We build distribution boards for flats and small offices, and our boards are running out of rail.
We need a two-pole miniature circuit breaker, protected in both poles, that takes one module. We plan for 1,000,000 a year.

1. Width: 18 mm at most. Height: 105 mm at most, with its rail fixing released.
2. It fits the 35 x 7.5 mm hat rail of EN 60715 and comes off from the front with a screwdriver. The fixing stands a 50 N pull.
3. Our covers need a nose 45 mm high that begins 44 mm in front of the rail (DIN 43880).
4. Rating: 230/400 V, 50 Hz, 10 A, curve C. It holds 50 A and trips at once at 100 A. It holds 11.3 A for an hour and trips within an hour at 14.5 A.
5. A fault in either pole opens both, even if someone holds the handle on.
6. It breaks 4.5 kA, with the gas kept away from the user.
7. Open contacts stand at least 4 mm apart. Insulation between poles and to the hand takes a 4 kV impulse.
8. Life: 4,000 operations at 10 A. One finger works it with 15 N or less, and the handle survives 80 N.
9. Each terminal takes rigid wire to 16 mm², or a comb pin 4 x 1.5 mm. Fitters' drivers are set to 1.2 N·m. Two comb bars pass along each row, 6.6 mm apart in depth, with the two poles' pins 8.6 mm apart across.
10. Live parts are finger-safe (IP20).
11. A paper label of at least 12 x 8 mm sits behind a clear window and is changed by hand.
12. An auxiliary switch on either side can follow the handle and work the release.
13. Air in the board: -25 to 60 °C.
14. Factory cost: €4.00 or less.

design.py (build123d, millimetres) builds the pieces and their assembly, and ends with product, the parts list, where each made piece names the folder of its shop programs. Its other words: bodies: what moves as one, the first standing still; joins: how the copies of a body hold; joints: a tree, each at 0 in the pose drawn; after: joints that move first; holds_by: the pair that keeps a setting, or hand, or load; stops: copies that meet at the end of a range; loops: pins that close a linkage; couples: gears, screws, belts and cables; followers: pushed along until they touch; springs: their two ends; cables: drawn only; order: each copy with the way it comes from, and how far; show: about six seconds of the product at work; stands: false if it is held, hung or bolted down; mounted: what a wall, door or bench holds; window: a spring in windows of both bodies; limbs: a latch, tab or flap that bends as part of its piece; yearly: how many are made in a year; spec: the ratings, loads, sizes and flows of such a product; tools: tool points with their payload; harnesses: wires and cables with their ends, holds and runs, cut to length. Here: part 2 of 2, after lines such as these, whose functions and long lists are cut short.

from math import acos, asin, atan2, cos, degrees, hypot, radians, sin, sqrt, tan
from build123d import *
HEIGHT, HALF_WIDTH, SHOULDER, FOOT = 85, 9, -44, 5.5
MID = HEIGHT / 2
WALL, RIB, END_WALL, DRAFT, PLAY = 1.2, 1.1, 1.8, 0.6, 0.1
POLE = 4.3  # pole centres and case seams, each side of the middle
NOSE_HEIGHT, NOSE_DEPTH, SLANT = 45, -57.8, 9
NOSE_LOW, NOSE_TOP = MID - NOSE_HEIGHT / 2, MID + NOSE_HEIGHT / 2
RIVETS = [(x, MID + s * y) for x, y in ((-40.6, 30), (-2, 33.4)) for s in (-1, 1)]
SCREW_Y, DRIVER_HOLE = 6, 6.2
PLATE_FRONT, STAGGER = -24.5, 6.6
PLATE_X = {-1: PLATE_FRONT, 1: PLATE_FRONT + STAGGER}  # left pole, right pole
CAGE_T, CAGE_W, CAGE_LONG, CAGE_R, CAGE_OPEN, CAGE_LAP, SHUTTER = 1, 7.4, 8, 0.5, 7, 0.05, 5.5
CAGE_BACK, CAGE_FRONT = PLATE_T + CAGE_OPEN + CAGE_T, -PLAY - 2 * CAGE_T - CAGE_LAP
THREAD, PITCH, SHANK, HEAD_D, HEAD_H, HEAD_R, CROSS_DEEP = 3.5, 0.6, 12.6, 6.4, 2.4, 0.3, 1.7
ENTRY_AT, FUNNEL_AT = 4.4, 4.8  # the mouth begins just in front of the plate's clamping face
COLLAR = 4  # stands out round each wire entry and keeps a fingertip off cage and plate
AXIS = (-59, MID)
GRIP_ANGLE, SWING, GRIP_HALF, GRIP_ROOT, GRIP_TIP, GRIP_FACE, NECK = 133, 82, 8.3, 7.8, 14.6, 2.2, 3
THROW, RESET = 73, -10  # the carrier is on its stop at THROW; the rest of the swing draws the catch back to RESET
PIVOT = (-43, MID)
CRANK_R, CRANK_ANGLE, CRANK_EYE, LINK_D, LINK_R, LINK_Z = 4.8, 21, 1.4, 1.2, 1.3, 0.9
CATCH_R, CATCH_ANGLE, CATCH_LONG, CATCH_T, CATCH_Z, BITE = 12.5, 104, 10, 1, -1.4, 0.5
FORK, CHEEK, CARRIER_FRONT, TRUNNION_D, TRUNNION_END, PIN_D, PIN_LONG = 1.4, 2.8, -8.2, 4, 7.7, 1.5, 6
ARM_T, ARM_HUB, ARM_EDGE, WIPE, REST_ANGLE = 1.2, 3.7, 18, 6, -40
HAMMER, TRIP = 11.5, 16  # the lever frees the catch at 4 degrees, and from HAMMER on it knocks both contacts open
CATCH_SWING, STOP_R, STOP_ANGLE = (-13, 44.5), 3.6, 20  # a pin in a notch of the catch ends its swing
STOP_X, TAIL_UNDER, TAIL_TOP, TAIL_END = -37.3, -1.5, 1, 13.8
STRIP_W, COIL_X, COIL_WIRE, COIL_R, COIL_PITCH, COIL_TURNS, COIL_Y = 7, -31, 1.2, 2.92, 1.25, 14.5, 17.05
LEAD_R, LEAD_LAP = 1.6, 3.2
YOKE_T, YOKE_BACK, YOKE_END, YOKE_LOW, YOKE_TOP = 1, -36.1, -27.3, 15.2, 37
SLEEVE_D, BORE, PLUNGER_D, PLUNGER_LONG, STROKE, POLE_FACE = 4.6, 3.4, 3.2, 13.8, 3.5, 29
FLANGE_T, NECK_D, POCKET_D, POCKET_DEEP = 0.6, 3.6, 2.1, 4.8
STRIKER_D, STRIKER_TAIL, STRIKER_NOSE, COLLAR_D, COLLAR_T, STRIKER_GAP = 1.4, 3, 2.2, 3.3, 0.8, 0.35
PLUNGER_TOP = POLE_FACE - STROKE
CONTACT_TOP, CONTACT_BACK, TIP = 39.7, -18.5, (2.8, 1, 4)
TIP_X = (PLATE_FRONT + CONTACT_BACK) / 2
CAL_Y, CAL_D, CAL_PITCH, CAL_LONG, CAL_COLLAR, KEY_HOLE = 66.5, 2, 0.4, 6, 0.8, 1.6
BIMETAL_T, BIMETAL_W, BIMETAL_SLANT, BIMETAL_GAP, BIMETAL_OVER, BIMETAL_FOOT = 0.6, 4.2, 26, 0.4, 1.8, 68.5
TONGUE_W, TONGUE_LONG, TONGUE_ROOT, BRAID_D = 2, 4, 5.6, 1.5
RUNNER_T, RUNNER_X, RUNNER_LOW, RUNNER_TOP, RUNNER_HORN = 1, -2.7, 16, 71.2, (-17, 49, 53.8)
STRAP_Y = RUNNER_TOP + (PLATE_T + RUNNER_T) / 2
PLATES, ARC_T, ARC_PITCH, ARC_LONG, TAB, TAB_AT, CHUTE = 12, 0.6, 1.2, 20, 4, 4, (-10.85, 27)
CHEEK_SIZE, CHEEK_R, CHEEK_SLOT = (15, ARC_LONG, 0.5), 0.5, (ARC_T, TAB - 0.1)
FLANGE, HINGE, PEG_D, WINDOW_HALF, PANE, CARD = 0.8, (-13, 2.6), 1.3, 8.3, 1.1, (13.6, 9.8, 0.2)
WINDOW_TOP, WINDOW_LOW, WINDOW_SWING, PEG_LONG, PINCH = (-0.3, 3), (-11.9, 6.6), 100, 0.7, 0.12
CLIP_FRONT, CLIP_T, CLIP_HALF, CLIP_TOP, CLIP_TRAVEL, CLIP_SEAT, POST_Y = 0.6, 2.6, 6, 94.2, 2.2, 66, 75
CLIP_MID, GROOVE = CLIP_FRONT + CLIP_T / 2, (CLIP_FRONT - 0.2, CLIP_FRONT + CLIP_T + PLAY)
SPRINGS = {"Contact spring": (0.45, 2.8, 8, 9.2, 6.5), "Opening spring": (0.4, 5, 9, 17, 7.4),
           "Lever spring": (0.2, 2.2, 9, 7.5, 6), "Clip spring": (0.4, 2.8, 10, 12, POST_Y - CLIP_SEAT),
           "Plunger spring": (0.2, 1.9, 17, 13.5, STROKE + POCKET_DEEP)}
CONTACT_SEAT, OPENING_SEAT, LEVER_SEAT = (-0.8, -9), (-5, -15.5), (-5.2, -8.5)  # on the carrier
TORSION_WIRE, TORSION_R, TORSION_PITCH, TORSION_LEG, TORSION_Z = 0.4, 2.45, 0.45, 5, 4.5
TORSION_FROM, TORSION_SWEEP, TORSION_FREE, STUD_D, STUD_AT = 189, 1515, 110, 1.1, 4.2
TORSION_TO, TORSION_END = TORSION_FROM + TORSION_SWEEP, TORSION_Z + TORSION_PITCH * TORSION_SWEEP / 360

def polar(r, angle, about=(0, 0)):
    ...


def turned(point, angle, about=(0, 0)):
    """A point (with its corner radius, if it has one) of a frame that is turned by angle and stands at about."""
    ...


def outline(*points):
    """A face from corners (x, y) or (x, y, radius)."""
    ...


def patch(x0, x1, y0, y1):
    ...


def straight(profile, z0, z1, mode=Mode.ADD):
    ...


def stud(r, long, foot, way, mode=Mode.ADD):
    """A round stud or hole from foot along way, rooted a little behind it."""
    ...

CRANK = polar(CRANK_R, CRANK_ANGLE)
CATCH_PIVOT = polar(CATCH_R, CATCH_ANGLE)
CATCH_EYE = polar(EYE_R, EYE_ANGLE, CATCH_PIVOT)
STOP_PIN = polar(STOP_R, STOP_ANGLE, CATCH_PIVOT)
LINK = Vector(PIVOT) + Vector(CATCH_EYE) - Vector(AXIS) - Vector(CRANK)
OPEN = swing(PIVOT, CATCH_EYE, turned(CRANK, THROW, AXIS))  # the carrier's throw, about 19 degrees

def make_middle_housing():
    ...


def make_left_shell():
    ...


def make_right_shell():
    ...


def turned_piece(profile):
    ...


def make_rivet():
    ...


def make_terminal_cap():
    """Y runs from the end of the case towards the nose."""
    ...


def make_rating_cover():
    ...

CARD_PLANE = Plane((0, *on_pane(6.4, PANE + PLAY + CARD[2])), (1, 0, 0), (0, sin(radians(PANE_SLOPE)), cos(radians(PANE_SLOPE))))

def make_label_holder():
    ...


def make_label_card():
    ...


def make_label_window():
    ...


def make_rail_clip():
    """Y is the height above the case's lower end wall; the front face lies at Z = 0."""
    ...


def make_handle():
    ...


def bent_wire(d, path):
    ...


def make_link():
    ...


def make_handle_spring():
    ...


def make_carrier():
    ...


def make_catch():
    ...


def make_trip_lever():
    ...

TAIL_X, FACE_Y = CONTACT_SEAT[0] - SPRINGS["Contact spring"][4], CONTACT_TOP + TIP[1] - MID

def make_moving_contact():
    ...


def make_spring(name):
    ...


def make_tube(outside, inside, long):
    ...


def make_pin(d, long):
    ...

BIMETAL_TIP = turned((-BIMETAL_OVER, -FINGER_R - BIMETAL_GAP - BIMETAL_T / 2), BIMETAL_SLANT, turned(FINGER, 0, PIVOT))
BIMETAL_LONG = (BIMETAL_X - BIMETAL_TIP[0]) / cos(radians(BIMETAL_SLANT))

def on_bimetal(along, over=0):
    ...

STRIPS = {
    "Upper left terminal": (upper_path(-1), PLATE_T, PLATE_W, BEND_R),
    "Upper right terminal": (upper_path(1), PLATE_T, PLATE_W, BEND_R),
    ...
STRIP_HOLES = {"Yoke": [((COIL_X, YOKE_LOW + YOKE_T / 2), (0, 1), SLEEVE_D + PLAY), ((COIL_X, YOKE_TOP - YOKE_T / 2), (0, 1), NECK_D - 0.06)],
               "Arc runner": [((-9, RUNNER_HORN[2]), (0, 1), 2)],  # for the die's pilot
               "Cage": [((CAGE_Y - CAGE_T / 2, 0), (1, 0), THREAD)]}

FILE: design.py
def skin(path, thick, radius):
    """The corners of a bent strip's left face."""
    ways = [(Vector(b) - Vector(a)).normalized() for a, b in zip(path, path[1:])]
    corners = []
    for point, a, b in zip(path, ways[:1] + ways, ways + ways[-1:]):
        p = Vector(point) + Vector(0, 0, thick / 2).cross(a + b) / (1 + a.dot(b))
        corners.append((p.X, p.Y) if a == b else (p.X, p.Y, radius + (a.cross(b).Z < 0) * thick))
    return corners


def strip_section(path, thick, radius):
    return outline(*skin(path, thick, radius), *skin(path[::-1], thick, radius))


def make_strip(name):
    path, thick, wide, radius = STRIPS[name]
    with BuildPart() as strip:
        with BuildSketch():
            add(strip_section(path, thick, radius))
        extrude(amount=wide / 2, both=True)
        for at, axis, d in STRIP_HOLES.get(name, []):
            with Locations(Plane((*at, 0), z_dir=(*axis, 0))):
                Cylinder(d / 2, 3 * thick, mode=Mode.SUBTRACT)
    return strip.part


def make_arc_runner():
    """The calibration screw runs in its collar and bends the free leg, which lifts the bimetal towards the trip lever."""
    with BuildPart() as runner:
        add(make_strip("Arc runner"))
        stud((CAL_D + RUNNER_T) / 2, CAL_COLLAR, (RUNNER_X - RUNNER_T / 2, CAL_Y, 0), (-1, 0, 0))
        stud(CAL_D / 2, RUNNER_T + CAL_COLLAR, (RUNNER_X + RUNNER_T / 2, CAL_Y, 0), (-1, 0, 0), Mode.SUBTRACT)
    return runner.part


SHUTTER_W, SHUTTER_ROOT = CAGE_W - 2 * (CAGE_T + CAGE_R + PLAY), CAGE_T + CAGE_R - CAGE_LONG / 2


def make_cage():
    """The screw's thread runs through both laps. The shutter covers the mouth behind the cage as it closes."""
    floor, end = CAGE_BACK - CAGE_T / 2, (CAGE_T - CAGE_LONG) / 2
    with BuildPart() as cage:
        add(make_strip("Cage"))
        straight(patch(CAGE_BACK - CAGE_T - CAGE_R - PLAY, CAGE_BACK, -CAGE_W, CAGE_W), -CAGE_LONG / 2, SHUTTER_ROOT + PLAY, Mode.SUBTRACT)
        with BuildSketch(Plane.XZ):
            add(strip_section([(floor, 0), (floor, end), (CAGE_BACK + SHUTTER, end)], CAGE_T, CAGE_R))
        extrude(amount=SHUTTER_W / 2, both=True)
    return cage.part


TONGUE_CUTS = [[(x, s * y) for x, y in ((0, TONGUE_W / 2), (TONGUE_LONG, TONGUE_W / 2), (TONGUE_ROOT, BIMETAL_W / 2), (TONGUE_ROOT, BIMETAL_W),
                                        (0, BIMETAL_W))] for s in (-1, 1)]


def make_bimetal():
    """The narrow tongue keeps the two poles 6.4 apart where they pass the partition."""
    with BuildPart() as bimetal:
        add(make_strip("Bimetal"))
        with BuildSketch(Plane((*BIMETAL_TIP, 0), (*polar(1, BIMETAL_SLANT), 0), (*polar(1, BIMETAL_SLANT + 90), 0))):
            add([outline(*cut) for cut in TONGUE_CUTS])
        extrude(amount=BIMETAL_T, both=True, mode=Mode.SUBTRACT)
    return bimetal.part


def make_contact_tip():
    with BuildPart() as tip:
        with BuildSketch():
            RectangleRounded(TIP[2], TIP[0], 0.4)
        extrude(amount=TIP[1])
    return tip.part


CROSS = [turned(p, 90 * k) for k in range(4) for p in ((2.1, -0.5), (2.1, 0.5), (0.95, 0.5), (0.5, 0.95))]  # for a PZ2 driver: straight wings
RECESS_CONE = [(1.4, SHANK + HEAD_H), (0.7, SHANK + 0.3), (0, SHANK)]  # takes the driver's point
ROLL_D = THREAD - 0.65 * PITCH
SCREW_PROFILE = [(0, 0), (THREAD / 2 - 0.4, 0), (THREAD / 2, 0.4), (THREAD / 2, SHANK - PITCH), (ROLL_D / 2, SHANK - PITCH),
                 (ROLL_D / 2, SHANK), (HEAD_D / 2, SHANK), (HEAD_D / 2, SHANK + HEAD_H, HEAD_R), *RECESS_CONE]


def make_terminal_screw():
    with BuildPart() as screw:
        add(turned_piece(SCREW_PROFILE))
        straight(outline(*CROSS), SHANK + HEAD_H, SHANK + HEAD_H - CROSS_DEEP, Mode.SUBTRACT)
    return screw.part


def make_calibration_screw():
    with BuildPart() as screw:
        add(make_pin(CAL_D, CAL_LONG).translate((0, 0, -CAL_LONG)))
        with BuildSketch():
            RegularPolygon(0.45, 6, major_radius=False)
        extrude(amount=-1.2, mode=Mode.SUBTRACT)
    return screw.part


COIL_LEAD = PLATE_FRONT - COIL_WIRE / 2 - COIL_X - LEAD_R


def make_coil():
    """Both leads run to +Y and turn across the strips to which they are welded."""
    with BuildLine() as path:
        coil = Helix(COIL_PITCH, COIL_PITCH * COIL_TURNS, COIL_R, lefthand=True)
        for end, way in ((0, -1), (1, 1)):
            corner = coil @ end + Vector(0, COIL_LEAD + LEAD_R, 0)
            FilletPolyline(coil @ end, corner, corner + Vector(way * (LEAD_R + LEAD_LAP), 0, 0), radius=LEAD_R)
    return bent_wire(COIL_WIRE, path.wire())


SLEEVE_LONG = YOKE_TOP - YOKE_T - FLANGE_T - YOKE_LOW
CORE_BODY = YOKE_LOW + SLEEVE_LONG - POLE_FACE
CORE_PROFILE = [(POCKET_D / 2, 0), (BORE / 2 - 0.15, 0), (BORE / 2 + 0.02, 0.4), (BORE / 2 + 0.02, CORE_BODY), (SLEEVE_D / 2, CORE_BODY),
                (SLEEVE_D / 2, CORE_BODY + FLANGE_T), (NECK_D / 2, CORE_BODY + FLANGE_T), (NECK_D / 2, YOKE_TOP - POLE_FACE - 0.2),
                (NECK_D / 2 - PLAY, YOKE_TOP - POLE_FACE), (STRIKER_D / 2 + PLAY, YOKE_TOP - POLE_FACE),
                (STRIKER_D / 2 + PLAY, POCKET_DEEP), (POCKET_D / 2, POCKET_DEEP)]
PLUNGER_PROFILE = [(0, 0), (PLUNGER_D / 2 - 0.3, 0), (PLUNGER_D / 2, 0.3), (PLUNGER_D / 2, PLUNGER_LONG), ((STRIKER_D - PLAY) / 2, PLUNGER_LONG),
                   ((STRIKER_D - PLAY) / 2, PLUNGER_LONG - STRIKER_TAIL), (0, PLUNGER_LONG - STRIKER_TAIL)]


def make_coil_sleeve():
    return make_tube(SLEEVE_D, BORE, SLEEVE_LONG)


def make_core():
    return turned_piece(CORE_PROFILE)


def make_plunger():
    return turned_piece(PLUNGER_PROFILE)


def make_striker():
    """Its tail bottoms in the plunger and its collar rests on the core, so the solenoid holds together and sets its own gap."""
    r, nose, collar, top = STRIKER_D / 2, STRIKER_NOSE / 2, YOKE_TOP - PLUNGER_TOP, MID + TAIL_UNDER - STRIKER_GAP - PLUNGER_TOP
    return turned_piece([(0, -STRIKER_TAIL), (r - 0.15, -STRIKER_TAIL), (r, 0.5 - STRIKER_TAIL), (r, collar), (COLLAR_D / 2, collar),
                         (COLLAR_D / 2, collar + COLLAR_T), (nose, collar + COLLAR_T), (nose, top, 1), (0, top)])


ARC_HALF = STRIP_W / 2 - CHEEK_SIZE[2]
# A plate has one tab high and one low, and every second plate is turned over, so the cheeks' slots lie in two rows with wide webs
SLOTS = [((k - (PLATES - 1) / 2) * ARC_PITCH, (-1)**k * TAB_AT) for k in range(PLATES)]


def arc_side(s):
    low, top = s * TAB_AT - TAB / 2, s * TAB_AT + TAB / 2
    edge = [(ARC_HALF, -ARC_LONG / 2, 0.4), (ARC_HALF, low), (STRIP_W / 2, low, 0.2), (STRIP_W / 2, top, 0.2), (ARC_HALF, top),
            (ARC_HALF, ARC_LONG / 2, 0.3), (1.7, ARC_LONG / 2, 0.3), (0.5, 5), (0.5, 2.5, 0.4)]
    return [(s * x, *rest) for x, *rest in edge]


ARC_OUTLINE = arc_side(1) + arc_side(-1)[::-1]


def make_arc_plate():
    with BuildPart() as plate:
        straight(outline(*ARC_OUTLINE), -ARC_T / 2, ARC_T / 2)
    return plate.part


def make_chute_cheek():
    with BuildPart() as cheek:
        with BuildSketch():
            RectangleRounded(*CHEEK_SIZE[:2], CHEEK_R)
            with Locations(*SLOTS):
                Rectangle(*CHEEK_SLOT, mode=Mode.SUBTRACT)
        extrude(amount=CHEEK_SIZE[2] / 2, both=True)
    return cheek.part


# ---------------------------------------------------------------- Assembly
SIDES = (-1, 1)
SIDE_VIEW = Plane.YZ.location
X, LEFT, UP, DOWN, REAR, FORWARD = (1, 0, 0), (-1, 0, 0), (0, 0, 1), (0, 0, -1), (0, 1, 0), (0, -1, 0)
TERMINALS = [(side, y) for side in SIDES for y in (SCREW_Y, HEIGHT - SCREW_Y)]  # left low, left top, right low, right top


def at(point, x=0, about=(0, 0)):
    """A side-view point in the product's frame, which begins at the ends of the lower collars."""
    return [x, point[0] + about[0], point[1] + about[1] + COLLAR]


def heading(angle):
    """A side-view direction in the product's frame."""
    return [0, *polar(1, angle)]


def seen(point=(0, 0), x=0, angle=0):
    return Location(at(point, x)) * SIDE_VIEW * Rot(0, 0, angle)


def facing(origin, z_dir, x_dir=X):
    return Plane(origin, x_dir, z_dir).location


HOLDER_AT = facing(at((NOSE_DEPTH, NOSE_TOP)), heading(180 - SLANT))
COVER_AT = facing(at((NOSE_DEPTH, NOSE_LOW)), heading(180 + SLANT))

if __name__ == "__main__":
    cap, rivet, arm, bimetal, tip = make_terminal_cap(), make_rivet(), make_moving_contact(), make_bimetal(), make_contact_tip()
    screw, cal_screw, coil, sleeve, core = make_terminal_screw(), make_calibration_screw(), make_coil(), make_coil_sleeve(), make_core()
    plunger, striker, arc_plate, cheek = make_plunger(), make_striker(), make_arc_plate(), make_chute_cheek()
    runner, cage, pin = make_arc_runner(), make_cage(), make_pin(PIN_D, PIN_LONG)
    strip = {name: make_strip(name) for name in STRIPS}
    spring = {name: make_spring(name) for name in SPRINGS}
    poles = [side * POLE for side in SIDES]
    assembly = Compound(children=[
        seen() * make_middle_housing(),  # Middle housing-1
        seen() * make_left_shell(),  # Left shell-1
        seen() * make_right_shell(),  # Right shell-1
        *[seen(p) * rivet for p in RIVETS],  # Rivet
        *[facing(at((SHOULDER, z)), FORWARD, (s, 0, 0)) * cap for z, s in ((0, 1), (HEIGHT, -1))],  # Terminal cap
        COVER_AT * make_rating_cover(),  # Rating cover-1
        HOLDER_AT * make_label_holder(),  # Label holder-1
        HOLDER_AT * CARD_PLANE.location * make_label_card(),  # Label card-1
        HOLDER_AT * make_label_window(),  # Label window-1
        facing(at((CLIP_FRONT, 0)), FORWARD) * make_rail_clip(),  # Rail clip-1
        Location(at((CLIP_MID, CLIP_SEAT))) * spring["Clip spring"],  # Clip spring-1
        seen(AXIS) * make_handle(),  # Handle-1
        seen(AXIS, TORSION_Z, TORSION_FROM) * make_handle_spring(),  # Handle spring-1
        seen(turned(CRANK, 0, AXIS), LINK_Z, degrees(atan2(LINK.Y, LINK.X))) * make_link(),  # Link-1
        seen(PIVOT) * make_carrier(),  # Carrier-1
        seen(PIVOT, CATCH_Z) * make_catch(),  # Catch-1
        seen(PIVOT) * make_trip_lever(),  # Trip lever-1
        seen(PIVOT, -PIN_LONG / 2) * pin,  # Lever pin-1
        *[seen(turned(p, 0, PIVOT), -PIN_LONG / 2) * pin for p in (CATCH_PIVOT, STOP_PIN)],  # Catch pin
        Location(at(LEVER_SEAT, 0, PIVOT)) * spring["Lever spring"],  # Lever spring-1
        facing(at(OPENING_SEAT, 0, PIVOT), FORWARD) * spring["Opening spring"],  # Opening spring-1
        *[seen(PIVOT, x) * arm for x in poles],  # Moving contact
        *[facing(at(CONTACT_SEAT, x, PIVOT), FORWARD) * spring["Contact spring"] for x in poles],  # Contact spring
        seen(x=-POLE) * strip["Upper left terminal"],  # Upper left terminal-1
        seen(x=POLE) * strip["Upper right terminal"],  # Upper right terminal-1
        seen(x=-POLE) * strip["Lower left terminal"],  # Lower left terminal-1
        seen(x=POLE) * strip["Lower right terminal"],  # Lower right terminal-1
        *[facing(at((PLATE_X[side], z), side * POLE), UP if z < MID else DOWN, REAR) * cage for side, z in TERMINALS],  # Cage
        *[facing(at((PLATE_X[side], z), side * POLE), FORWARD) * screw for side, z in TERMINALS],  # Terminal screw
        *[seen(x=x) * bimetal for x in poles],  # Bimetal
        *[facing(at((RUNNER_X + RUNNER_T / 2, CAL_Y), x), REAR) * cal_screw for x in poles],  # Calibration screw
        *[seen(x=x) * runner for x in poles],  # Arc runner
        *[seen(x=x) * strip["Fixed contact"] for x in poles],  # Fixed contact
        *[Location(at((TIP_X, CONTACT_TOP), x)) * tip for x in poles],  # Contact tip
        *[seen(x=x) * strip["Yoke"] for x in poles],  # Yoke
        *[Location(at((COIL_X, COIL_Y), x)) * coil for x in poles],  # Coil
        *[Location(at((COIL_X, YOKE_LOW), x)) * sleeve for x in poles],  # Coil sleeve
        *[Location(at((COIL_X, POLE_FACE), x)) * core for x in poles],  # Core
        *[Location(at((COIL_X, PLUNGER_TOP - PLUNGER_LONG), x)) * plunger for x in poles],  # Plunger
        *[Location(at((COIL_X, PLUNGER_TOP), x)) * striker for x in poles],  # Striker
        *[Location(at((COIL_X, PLUNGER_TOP), x)) * spring["Plunger spring"] for x in poles],  # Plunger spring
        *[seen(CHUTE, x + s * (STRIP_W - CHEEK_SIZE[2]) / 2) * Rot(0, 180 * (s < 0), 0) * cheek for x in poles for s in SIDES],  # Chute cheek
        *[facing(at(CHUTE, x, (y, 0)), FORWARD) * Rot(0, 180 * (tab < 0), 0) * arc_plate for x in poles for y, tab in SLOTS],  # Arc plate
    ])


def made(material, finish, *names, **more):
    return {name: {"folder": name.lower().replace(" ", "_"), "material": material, "finish": finish, **more} for name in names}


def pole_steps(n, side):
    """One pole is welded and built up beside the case, then laid into the middle housing."""
    hand, low, top = ("left", 1, 2) if side < 0 else ("right", 3, 4)

    def put(name, way, travel=30):
        return {"put": [name], "from": way, "travel": travel}

    def cage(k):
        return {"group": f"cage {k}", "steps": [{"put": [f"Cage-{k}"]}, put(f"Terminal screw-{k}", FORWARD, 8)]}

    return [
        {"group": f"solenoid {n}", "steps": [{"put": [f"Coil sleeve-{n}"]}, put(f"Core-{n}", UP), put(f"Striker-{n}", UP),
                                             put(f"Plunger spring-{n}", DOWN), put(f"Plunger-{n}", DOWN)]},
        cage(low), cage(top),
        {"group": f"magnetic set {n}", "steps": [
            {"put": [f"Fixed contact-{n}"]}, put(f"Contact tip-{n}", UP), put(f"Coil-{n}", FORWARD), put(f"Lower {hand} terminal-1", DOWN),
            put(f"Yoke-{n}", FORWARD), put(f"@solenoid {n}", DOWN), put(f"@cage {low}", DOWN)]},
        {"group": f"thermal set {n}", "steps": [
            {"put": [f"Arc runner-{n}"]}, put(f"Upper {hand} terminal-1", UP), put(f"Bimetal-{n}", FORWARD),
            put(f"Calibration screw-{n}", REAR), put(f"@cage {top}", UP), put(f"Moving contact-{n}", DOWN)]},
        {"group": f"chute {n}", "steps": [
            {"put": [f"Chute cheek-{2 * n - 1}"]},
            {"put": [f"Arc plate-{(n - 1) * PLATES + k + 1}" for k in range(PLATES)], "from": X, "travel": 10},
            put(f"Chute cheek-{2 * n}", X)]},
        *[put(f"@{name} {n}", (side, 0, 0)) for name in ("magnetic set", "chute", "thermal set")],
        put(f"Contact spring-{n}", (side, 0, 0), 8)]


GREY = "#dcdbd8 plastic"
POLES = ((1, -1, "left"), (2, 1, "right"))
BIMETAL_ROOT = on_bimetal(BIMETAL_LONG - 1)
product = {
    "name": "Compact two-pole miniature circuit breaker C10",
    "yearly": 1000000,
    "pieces": {
        **made("PA6 V0", GREY, "Middle housing", "Left shell", "Right shell", "Terminal cap", "Rating cover", "Label holder"),
        **made("PA6-GF30 V0", "#34507f plastic", "Handle"),
        **made("PA6 V0", "#e8e2d0 plastic", "Coil sleeve"),
        **made("vulcanised fibre", "#a8452f plastic", "Chute cheek"),
        **made("PBT-GF30 V0", "#3c3a38 plastic", "Carrier", "Trip lever", "Striker"),
        **made("PC", "clear", "Label window"),
        **made("card", "#e4e4f0 paint", "Label card"),
        **made("acetal (POM)", "#f4552c plastic", "Rail clip"),
        **made("copper ETP", "tin", "Upper left terminal", "Upper right terminal", "Lower left terminal", "Lower right terminal"),
        **made("copper ETP", "copper", "Fixed contact"),
        **made("copper ETP", "copper", "Coil"),  # enamelled winding wire
        **made("copper ETP", "silver", "Moving contact"),
        **made("silver contact AgNi", "silver", "Contact tip"),
        **made("bimetal strip steel", "stainless steel", "Bimetal"),
        **made("steel DC01", "zinc steel", "Yoke", "Arc plate"),
        **made("steel DC01", "zinc steel", "Cage",
               threads=[{"male": False, "d": THREAD, "pitch": PITCH, "from": [CAGE_FRONT, 0, 0], "to": [-PLAY, 0, 0]}]),
        **made("steel DC01", "copper", "Arc runner"),
        **made("case-hardening steel 16MnCr5", "blackened steel", "Catch"),
        **made("bolt steel 23MnB4", "zinc steel", "Terminal screw",
               threads=[{"male": True, "d": THREAD, "pitch": PITCH, "from": [0, 0, 0], "to": [0, 0, SHANK - PITCH]}]),
        **made("cold-heading steel C10C", "zinc steel", "Core", "Plunger"),
        **made("cold-heading steel C10C", "nickel", "Rivet", set=True),
        **made("stainless steel 304", "stainless steel", "Link"),  # hard-drawn wire
        **made("spring steel", "steel", "Handle spring", *SPRINGS),
        # Pins grooved over half their length, which bite into the carrier; drawn without their grooves
        **{name: {"bought": f"ISO 8745 grooved pin {PIN_D} x {PIN_LONG}", "material": "steel", "finish": "steel", "grams": 0.08}
           for name in ("Lever pin", "Catch pin")},
        "Calibration screw": {"bought": f"ISO4026 M{CAL_D}x{CAL_LONG}"}},  # set once and locked with lacquer
    "bodies": {
        "case": ["Middle housing-1"], "handle": ["Handle-1"], "link": ["Link-1"], "catch": ["Catch-1"], "lever": ["Trip lever-1"],
        "carrier": ["Carrier-1", "Lever pin-1", "Catch pin-1", "Catch pin-2"], "window": ["Label window-1"], "clip": ["Rail clip-1"],
        **{f"contact {n}": [f"Moving contact-{n}"] for n in (1, 2)},
        **{f"plunger {n}": [f"Plunger-{n}", f"Striker-{n}"] for n in (1, 2)},
        **{f"cage {k}": [f"Cage-{k}"] for k in range(1, 5)},
        **{f"screw {k}": [f"Terminal screw-{k}"] for k in range(1, 5)}},
    "joins": [
        *[[f"Rivet-{k}", "Right shell-1", "stake"] for k in range(1, 5)],
        *[[piece, shell, "snap"] for piece in ("Terminal cap-1", "Terminal cap-2", "Rating cover-1")
          for shell in ("Left shell-1", "Right shell-1")],
        ["Label card-1", "Label holder-1", "rests"], ["Label window-1", "Label holder-1", "snap"],
        *[[pin, "Carrier-1", "press"] for pin in ("Lever pin-1", "Catch pin-1", "Catch pin-2")],
        *[join for n, _, hand in POLES for join in (
            [f"Coil-{n}", f"Fixed contact-{n}", "weld"], [f"Coil-{n}", f"Lower {hand} terminal-1", "weld"],  # resistance welds
            [f"Bimetal-{n}", f"Arc runner-{n}", "weld"],
            # Silver brazed between electrodes, not soft soldered
            [f"Contact tip-{n}", f"Fixed contact-{n}", "solder"], [f"Arc runner-{n}", f"Upper {hand} terminal-1", "solder"],
            [f"Core-{n}", f"Coil sleeve-{n}", "press"], [f"Core-{n}", f"Yoke-{n}", "press"], [f"Striker-{n}", f"Plunger-{n}", "press"])],
        *[[f"Arc plate-{k + 1}", f"Chute cheek-{k // PLATES * 2 + j}", "press"] for k in range(2 * PLATES) for j in (1, 2)]],
    "joints": [
        # The catch stays latched at 0 as far as THROW, and goes back to RESET only once the carrier rests on the middle housing
        {"name": "handle", "type": "hinge", "on": "case", "moves": "handle", "at": at(AXIS), "axis": X, "range": [0, SWING],
         "after": {"catch": RESET}},
        {"name": "link", "type": "hinge", "on": "handle", "moves": "link", "at": at(CRANK, 0, AXIS), "axis": X},
        {"name": "carrier", "type": "hinge", "on": "case", "moves": "carrier", "at": at(PIVOT), "axis": X},
        # Either plunger or either bimetal frees the catch, and it goes below 0 only with the handle off
        {"name": "catch", "type": "hinge", "on": "carrier", "moves": "catch", "at": at(CATCH_PIVOT, 0, PIVOT), "axis": X, "range": CATCH_SWING,
         "after": {"handle": 0, "plunger 1": STROKE}, "holds_by": ["Catch-1", "Trip lever-1"]},
        {"name": "trip", "type": "hinge", "on": "carrier", "moves": "lever", "at": at(PIVOT), "axis": X, "range": [0, TRIP]},
        # A contact runs from its lug on the carrier to 0; beyond that the trip lever knocks it open against its spring
        *[{"name": f"wipe {n}", "type": "hinge", "on": "carrier", "moves": f"contact {n}", "at": at(PIVOT, side * POLE), "axis": X,
           "range": [-WIPE, 5]} for n, side, _ in POLES],
        *[{"name": f"plunger {n}", "type": "slide", "on": "case", "moves": f"plunger {n}", "at": at((COIL_X, YOKE_LOW), side * POLE), "axis": UP,
           "range": [0, STROKE]} for n, side, _ in POLES],
        *[joint for k, (side, z) in enumerate(TERMINALS, 1) for joint in (
            {"name": f"screw {k}", "type": "hinge", "on": "case", "moves": f"screw {k}", "at": at((PLATE_X[side], z), side * POLE), "axis": REAR,
             "range": [0, CAGE_OPEN / PITCH * 360]},
            {"name": f"cage {k}", "type": "slide", "on": "case", "moves": f"cage {k}", "at": at((PLATE_X[side], z), side * POLE), "axis": FORWARD,
             "range": [0, CAGE_OPEN]})],
        {"name": "window", "type": "hinge", "on": "case", "moves": "window", "at": list((HOLDER_AT * Pos(0, *HINGE)).position), "axis": X,
         "range": [0, WINDOW_SWING], "after": {"catch": RESET, "handle": SWING}, "holds_by": ["Label window-1", "Label holder-1"]},
        {"name": "clip", "type": "slide", "on": "case", "moves": "clip", "at": at((CLIP_MID, POST_Y)), "axis": UP, "range": [0, CLIP_TRAVEL]}],
    # Heat curves each bimetal along its whole length, without stress; it does not hinge at its root
    "limbs": [{"name": f"bimetal {n}", "of": f"Bimetal-{n}", "box": [[BIMETAL_TIP[0] - 1, MID, -BIMETAL_W], [BIMETAL_ROOT[0], STRAP_Y, BIMETAL_W]],
               "at": at(BIMETAL_ROOT, side * POLE), "axis": LEFT, "range": [0, 5], "holds_by": "load"}
              for n, side, _ in POLES],
    "loops": [{"between": ["link", "catch"], "at": at(CATCH_EYE, 0, PIVOT), "axis": X}],
    "couples": [{"follows": f"cage {k}", "drive": f"screw {k}", "ratio": PITCH / 360,
                 "between": [f"Cage-{k}", f"Terminal screw-{k}"]} for k in range(1, 5)],
    "followers": [{"joint": "trip", "between": ["Trip lever-1", "Striker-1", "Striker-2", "bimetal 1", "bimetal 2", "Catch-1"], "toward": -1},
                  *[{"joint": f"wipe {n}", "between": [f"Moving contact-{n}", f"Contact tip-{n}", "Trip lever-1"], "toward": -1} for n in (1, 2)]],
    "stops": [*[{"joint": "handle", "at": end, "between": ["Handle-1", "Right shell-1"]} for end in (0, SWING)],
              *[{"joint": "catch", "at": end, "between": ["Catch-1", "Catch pin-2"]} for end in CATCH_SWING],
              {"joint": "carrier", "at": OPEN, "between": ["Carrier-1", "Middle housing-1"]},
              {"joint": "trip", "at": 0, "between": ["Trip lever-1", "Carrier-1"]},
              *[{"joint": "window", "at": end, "between": ["Label window-1", other]}
                for end, other in ((0, "Label holder-1"), (WINDOW_SWING, "Right shell-1"))],
              *[{"joint": "clip", "at": end, "between": ["Rail clip-1", "Right shell-1"]} for end in (0, CLIP_TRAVEL)],
              *[{"joint": f"plunger {n}", "at": end, "between": [f"{piece}-{n}", f"Core-{n}"]}
                for n in (1, 2) for end, piece in ((0, "Striker"), (STROKE, "Plunger"))]],
    "springs": [
        {"copy": "Handle spring-1", "from": ["case", at(turned((TORSION_R, STUD_AT), TORSION_TO), TORSION_END, AXIS)],
         "to": ["handle", at(turned((TORSION_R, -STUD_AT), TORSION_FROM), TORSION_Z, AXIS)]},
        {"copy": "Opening spring-1", "from": ["carrier", at(OPENING_SEAT, 0, PIVOT)],
         "to": ["case", at((OPENING_SEAT[0] - SPRINGS["Opening spring"][4], OPENING_SEAT[1]), 0, PIVOT)]},
        {"copy": "Lever spring-1", "from": ["carrier", at(LEVER_SEAT, 0, PIVOT)],
         "to": ["lever", at((LEVER_SEAT[0], LEVER_SEAT[1] + SPRINGS["Lever spring"][4]), 0, PIVOT)]},
        {"copy": "Clip spring-1", "from": ["clip", at((CLIP_MID, CLIP_SEAT))], "to": ["case", at((CLIP_MID, POST_Y))]},
        *[spring for n, side, _ in POLES for spring in (
            {"copy": f"Contact spring-{n}", "from": ["carrier", at(CONTACT_SEAT, side * POLE, PIVOT)],
             "to": [f"contact {n}", at((TAIL_X, CONTACT_SEAT[1]), side * POLE, PIVOT)]},
            {"copy": f"Plunger spring-{n}", "from": [f"plunger {n}", at((COIL_X, PLUNGER_TOP), side * POLE)],
             "to": ["case", at((COIL_X, POLE_FACE + POCKET_DEEP), side * POLE)]})]],
    "order": [
        {"group": "toggle", "steps": [{"put": ["Catch-1"]}, {"put": ["Link-1"], "from": X, "travel": 6}]},
        {"group": "mechanism", "steps": [
            {"put": ["Carrier-1"]}, {"put": ["Lever spring-1"], "from": UP, "travel": 30}, {"put": ["Trip lever-1"], "path": [[0, 0, 1.5], [0, 20, 5]]},
            {"put": ["Lever pin-1"], "from": X, "travel": 15}, {"put": ["@toggle"], "from": UP, "travel": 15},
            {"put": ["Catch pin-1", "Catch pin-2"], "from": X, "travel": 8}]},
        {"put": ["Middle housing-1"]},
        {"put": ["@mechanism"], "path": [[0, -4.4, 0], [0, 0, 4.35], [0, -40, 0]]},
        *pole_steps(2, 1),
        {"put": ["Rail clip-1"], "from": REAR, "travel": 8}, {"put": ["Right shell-1"], "from": X, "travel": 20},
        # Turned over, the right shell is the nest: carrier and handle stand in its bearings before their springs are loaded
        {"put": ["Handle spring-1"], "from": LEFT, "travel": 20}, {"put": ["Handle-1"], "from": LEFT, "travel": 20},
        {"put": ["Opening spring-1"], "from": LEFT, "travel": 10},
        *pole_steps(1, -1),
        {"group": "label", "steps": [{"put": ["Label holder-1"]}, {"put": ["Label card-1"], "from": heading(150), "travel": 10},
                                     {"put": ["Label window-1"], "from": heading(150), "travel": 10}]},
        {"put": ["@label"], "from": LEFT, "travel": 20}, {"put": ["Left shell-1"], "from": LEFT, "travel": 20},
        {"put": [f"Rivet-{k}" for k in range(1, 5)], "from": LEFT, "travel": 20},
        {"put": ["Clip spring-1"], "from": REAR, "travel": 8},
        {"put": ["Terminal cap-1", "Terminal cap-2"], "from": FORWARD, "travel": 30},
        {"put": ["Rating cover-1"], "from": heading(180 + SLANT), "travel": 10}],
    # From each bimetal to its moving contact: 1 mm2 of bare copper braid, in 0.05 mm strands, with compacted and resistance-welded ends.
    "harnesses": [{
        "name": f"Braid {hand}", "after": f"Moving contact-{n}",
        "ends": {"bimetal": {"on": f"bimetal {n}", "by": "weld", "at": at(on_bimetal(TONGUE_ROOT + 1, BIMETAL_T / 2), side * (POLE + 1.5)),
                             "out": [side * 0.15, -0.6, 1]},
                 "arm": {"on": f"Moving contact-{n}", "by": "weld", "at": at((-41, 46.3), side * (POLE + (ARM_T + BRAID_D) / 2)), "out": [side * 0.15, -0.1, 1]}},
        "runs": [["bimetal", at((-36, 61), side * (POLE + 2.6)), 27, "arm"]],
        "cables": [{"kind": "1x1 bare copper braid, flex, orange", "d": BRAID_D, "from": "bimetal", "to": "arm",
                    "cores": [[f"pole {n}", "1", "1", "orange", 10]]}]} for n, side, hand in POLES],
    "show": [{"move": move, "seconds": seconds} for move, seconds in (
        ({"handle": THROW, "catch": 0}, 0.8), ({"handle": SWING, "catch": RESET}, 0.2),  # off
        ({"window": 90}, 0.7), ({"window": 0}, 0.7), ({"clip": CLIP_TRAVEL}, 0.4), ({"clip": 0}, 0.3),
        ({"handle": THROW, "catch": 0}, 0.2), ({"handle": 0, "catch": 0}, 0.8),  # on
        ({"plunger 1": STROKE}, 0.3), ({"handle": 0, "catch": CATCH_SWING[1]}, 0.4),  # tripped: the contacts open before the handle moves
        ({"handle": 30, "catch": 39}, 0.2), ({"handle": THROW, "catch": 0}, 0.3), ({"handle": SWING, "catch": RESET}, 0.1),
        ({"plunger 1": 0}, 0.3))],
    "stands": False, "mounted": ["Middle housing-1", "Left shell-1", "Right shell-1"],
    "spec": {"mates": [["Middle housing-1", "DIN foot", at((0, MID)), FORWARD],
                       *[[f"Cage-{k}", "comb terminal", at((PLATE_X[side] + ENTRY_AT, HEIGHT + COLLAR if z > MID else -COLLAR), side * POLE), [0, 0, 1 if z > MID else -1]]
                         for k, (side, z) in enumerate(TERMINALS, 1)]],
             # With the clip lifted it tilts forward and off the fixed hook
             "swap": {"pull": FORWARD, "grip": "Right shell-1", "release": "clip", "live": False, "tools": True},
             "work": [{"drive": "handle", "by": "finger", "out": "carrier", "travel": 20}],
             "loads": [{"joint": "screw 1", "newton_metres": 1.2}, {"joint": "handle", "newtons": 80}, {"joint": "clip", "newtons": 50}],
             "size": [2 * HALF_WIDTH, 75, 98.5], "grams": 135,
             "volts": 400, "amps": 10, "hz": 50, "ka": 4.5, "bil_kv": 4, "watts_lost": 3.1, "ip": 20},
}
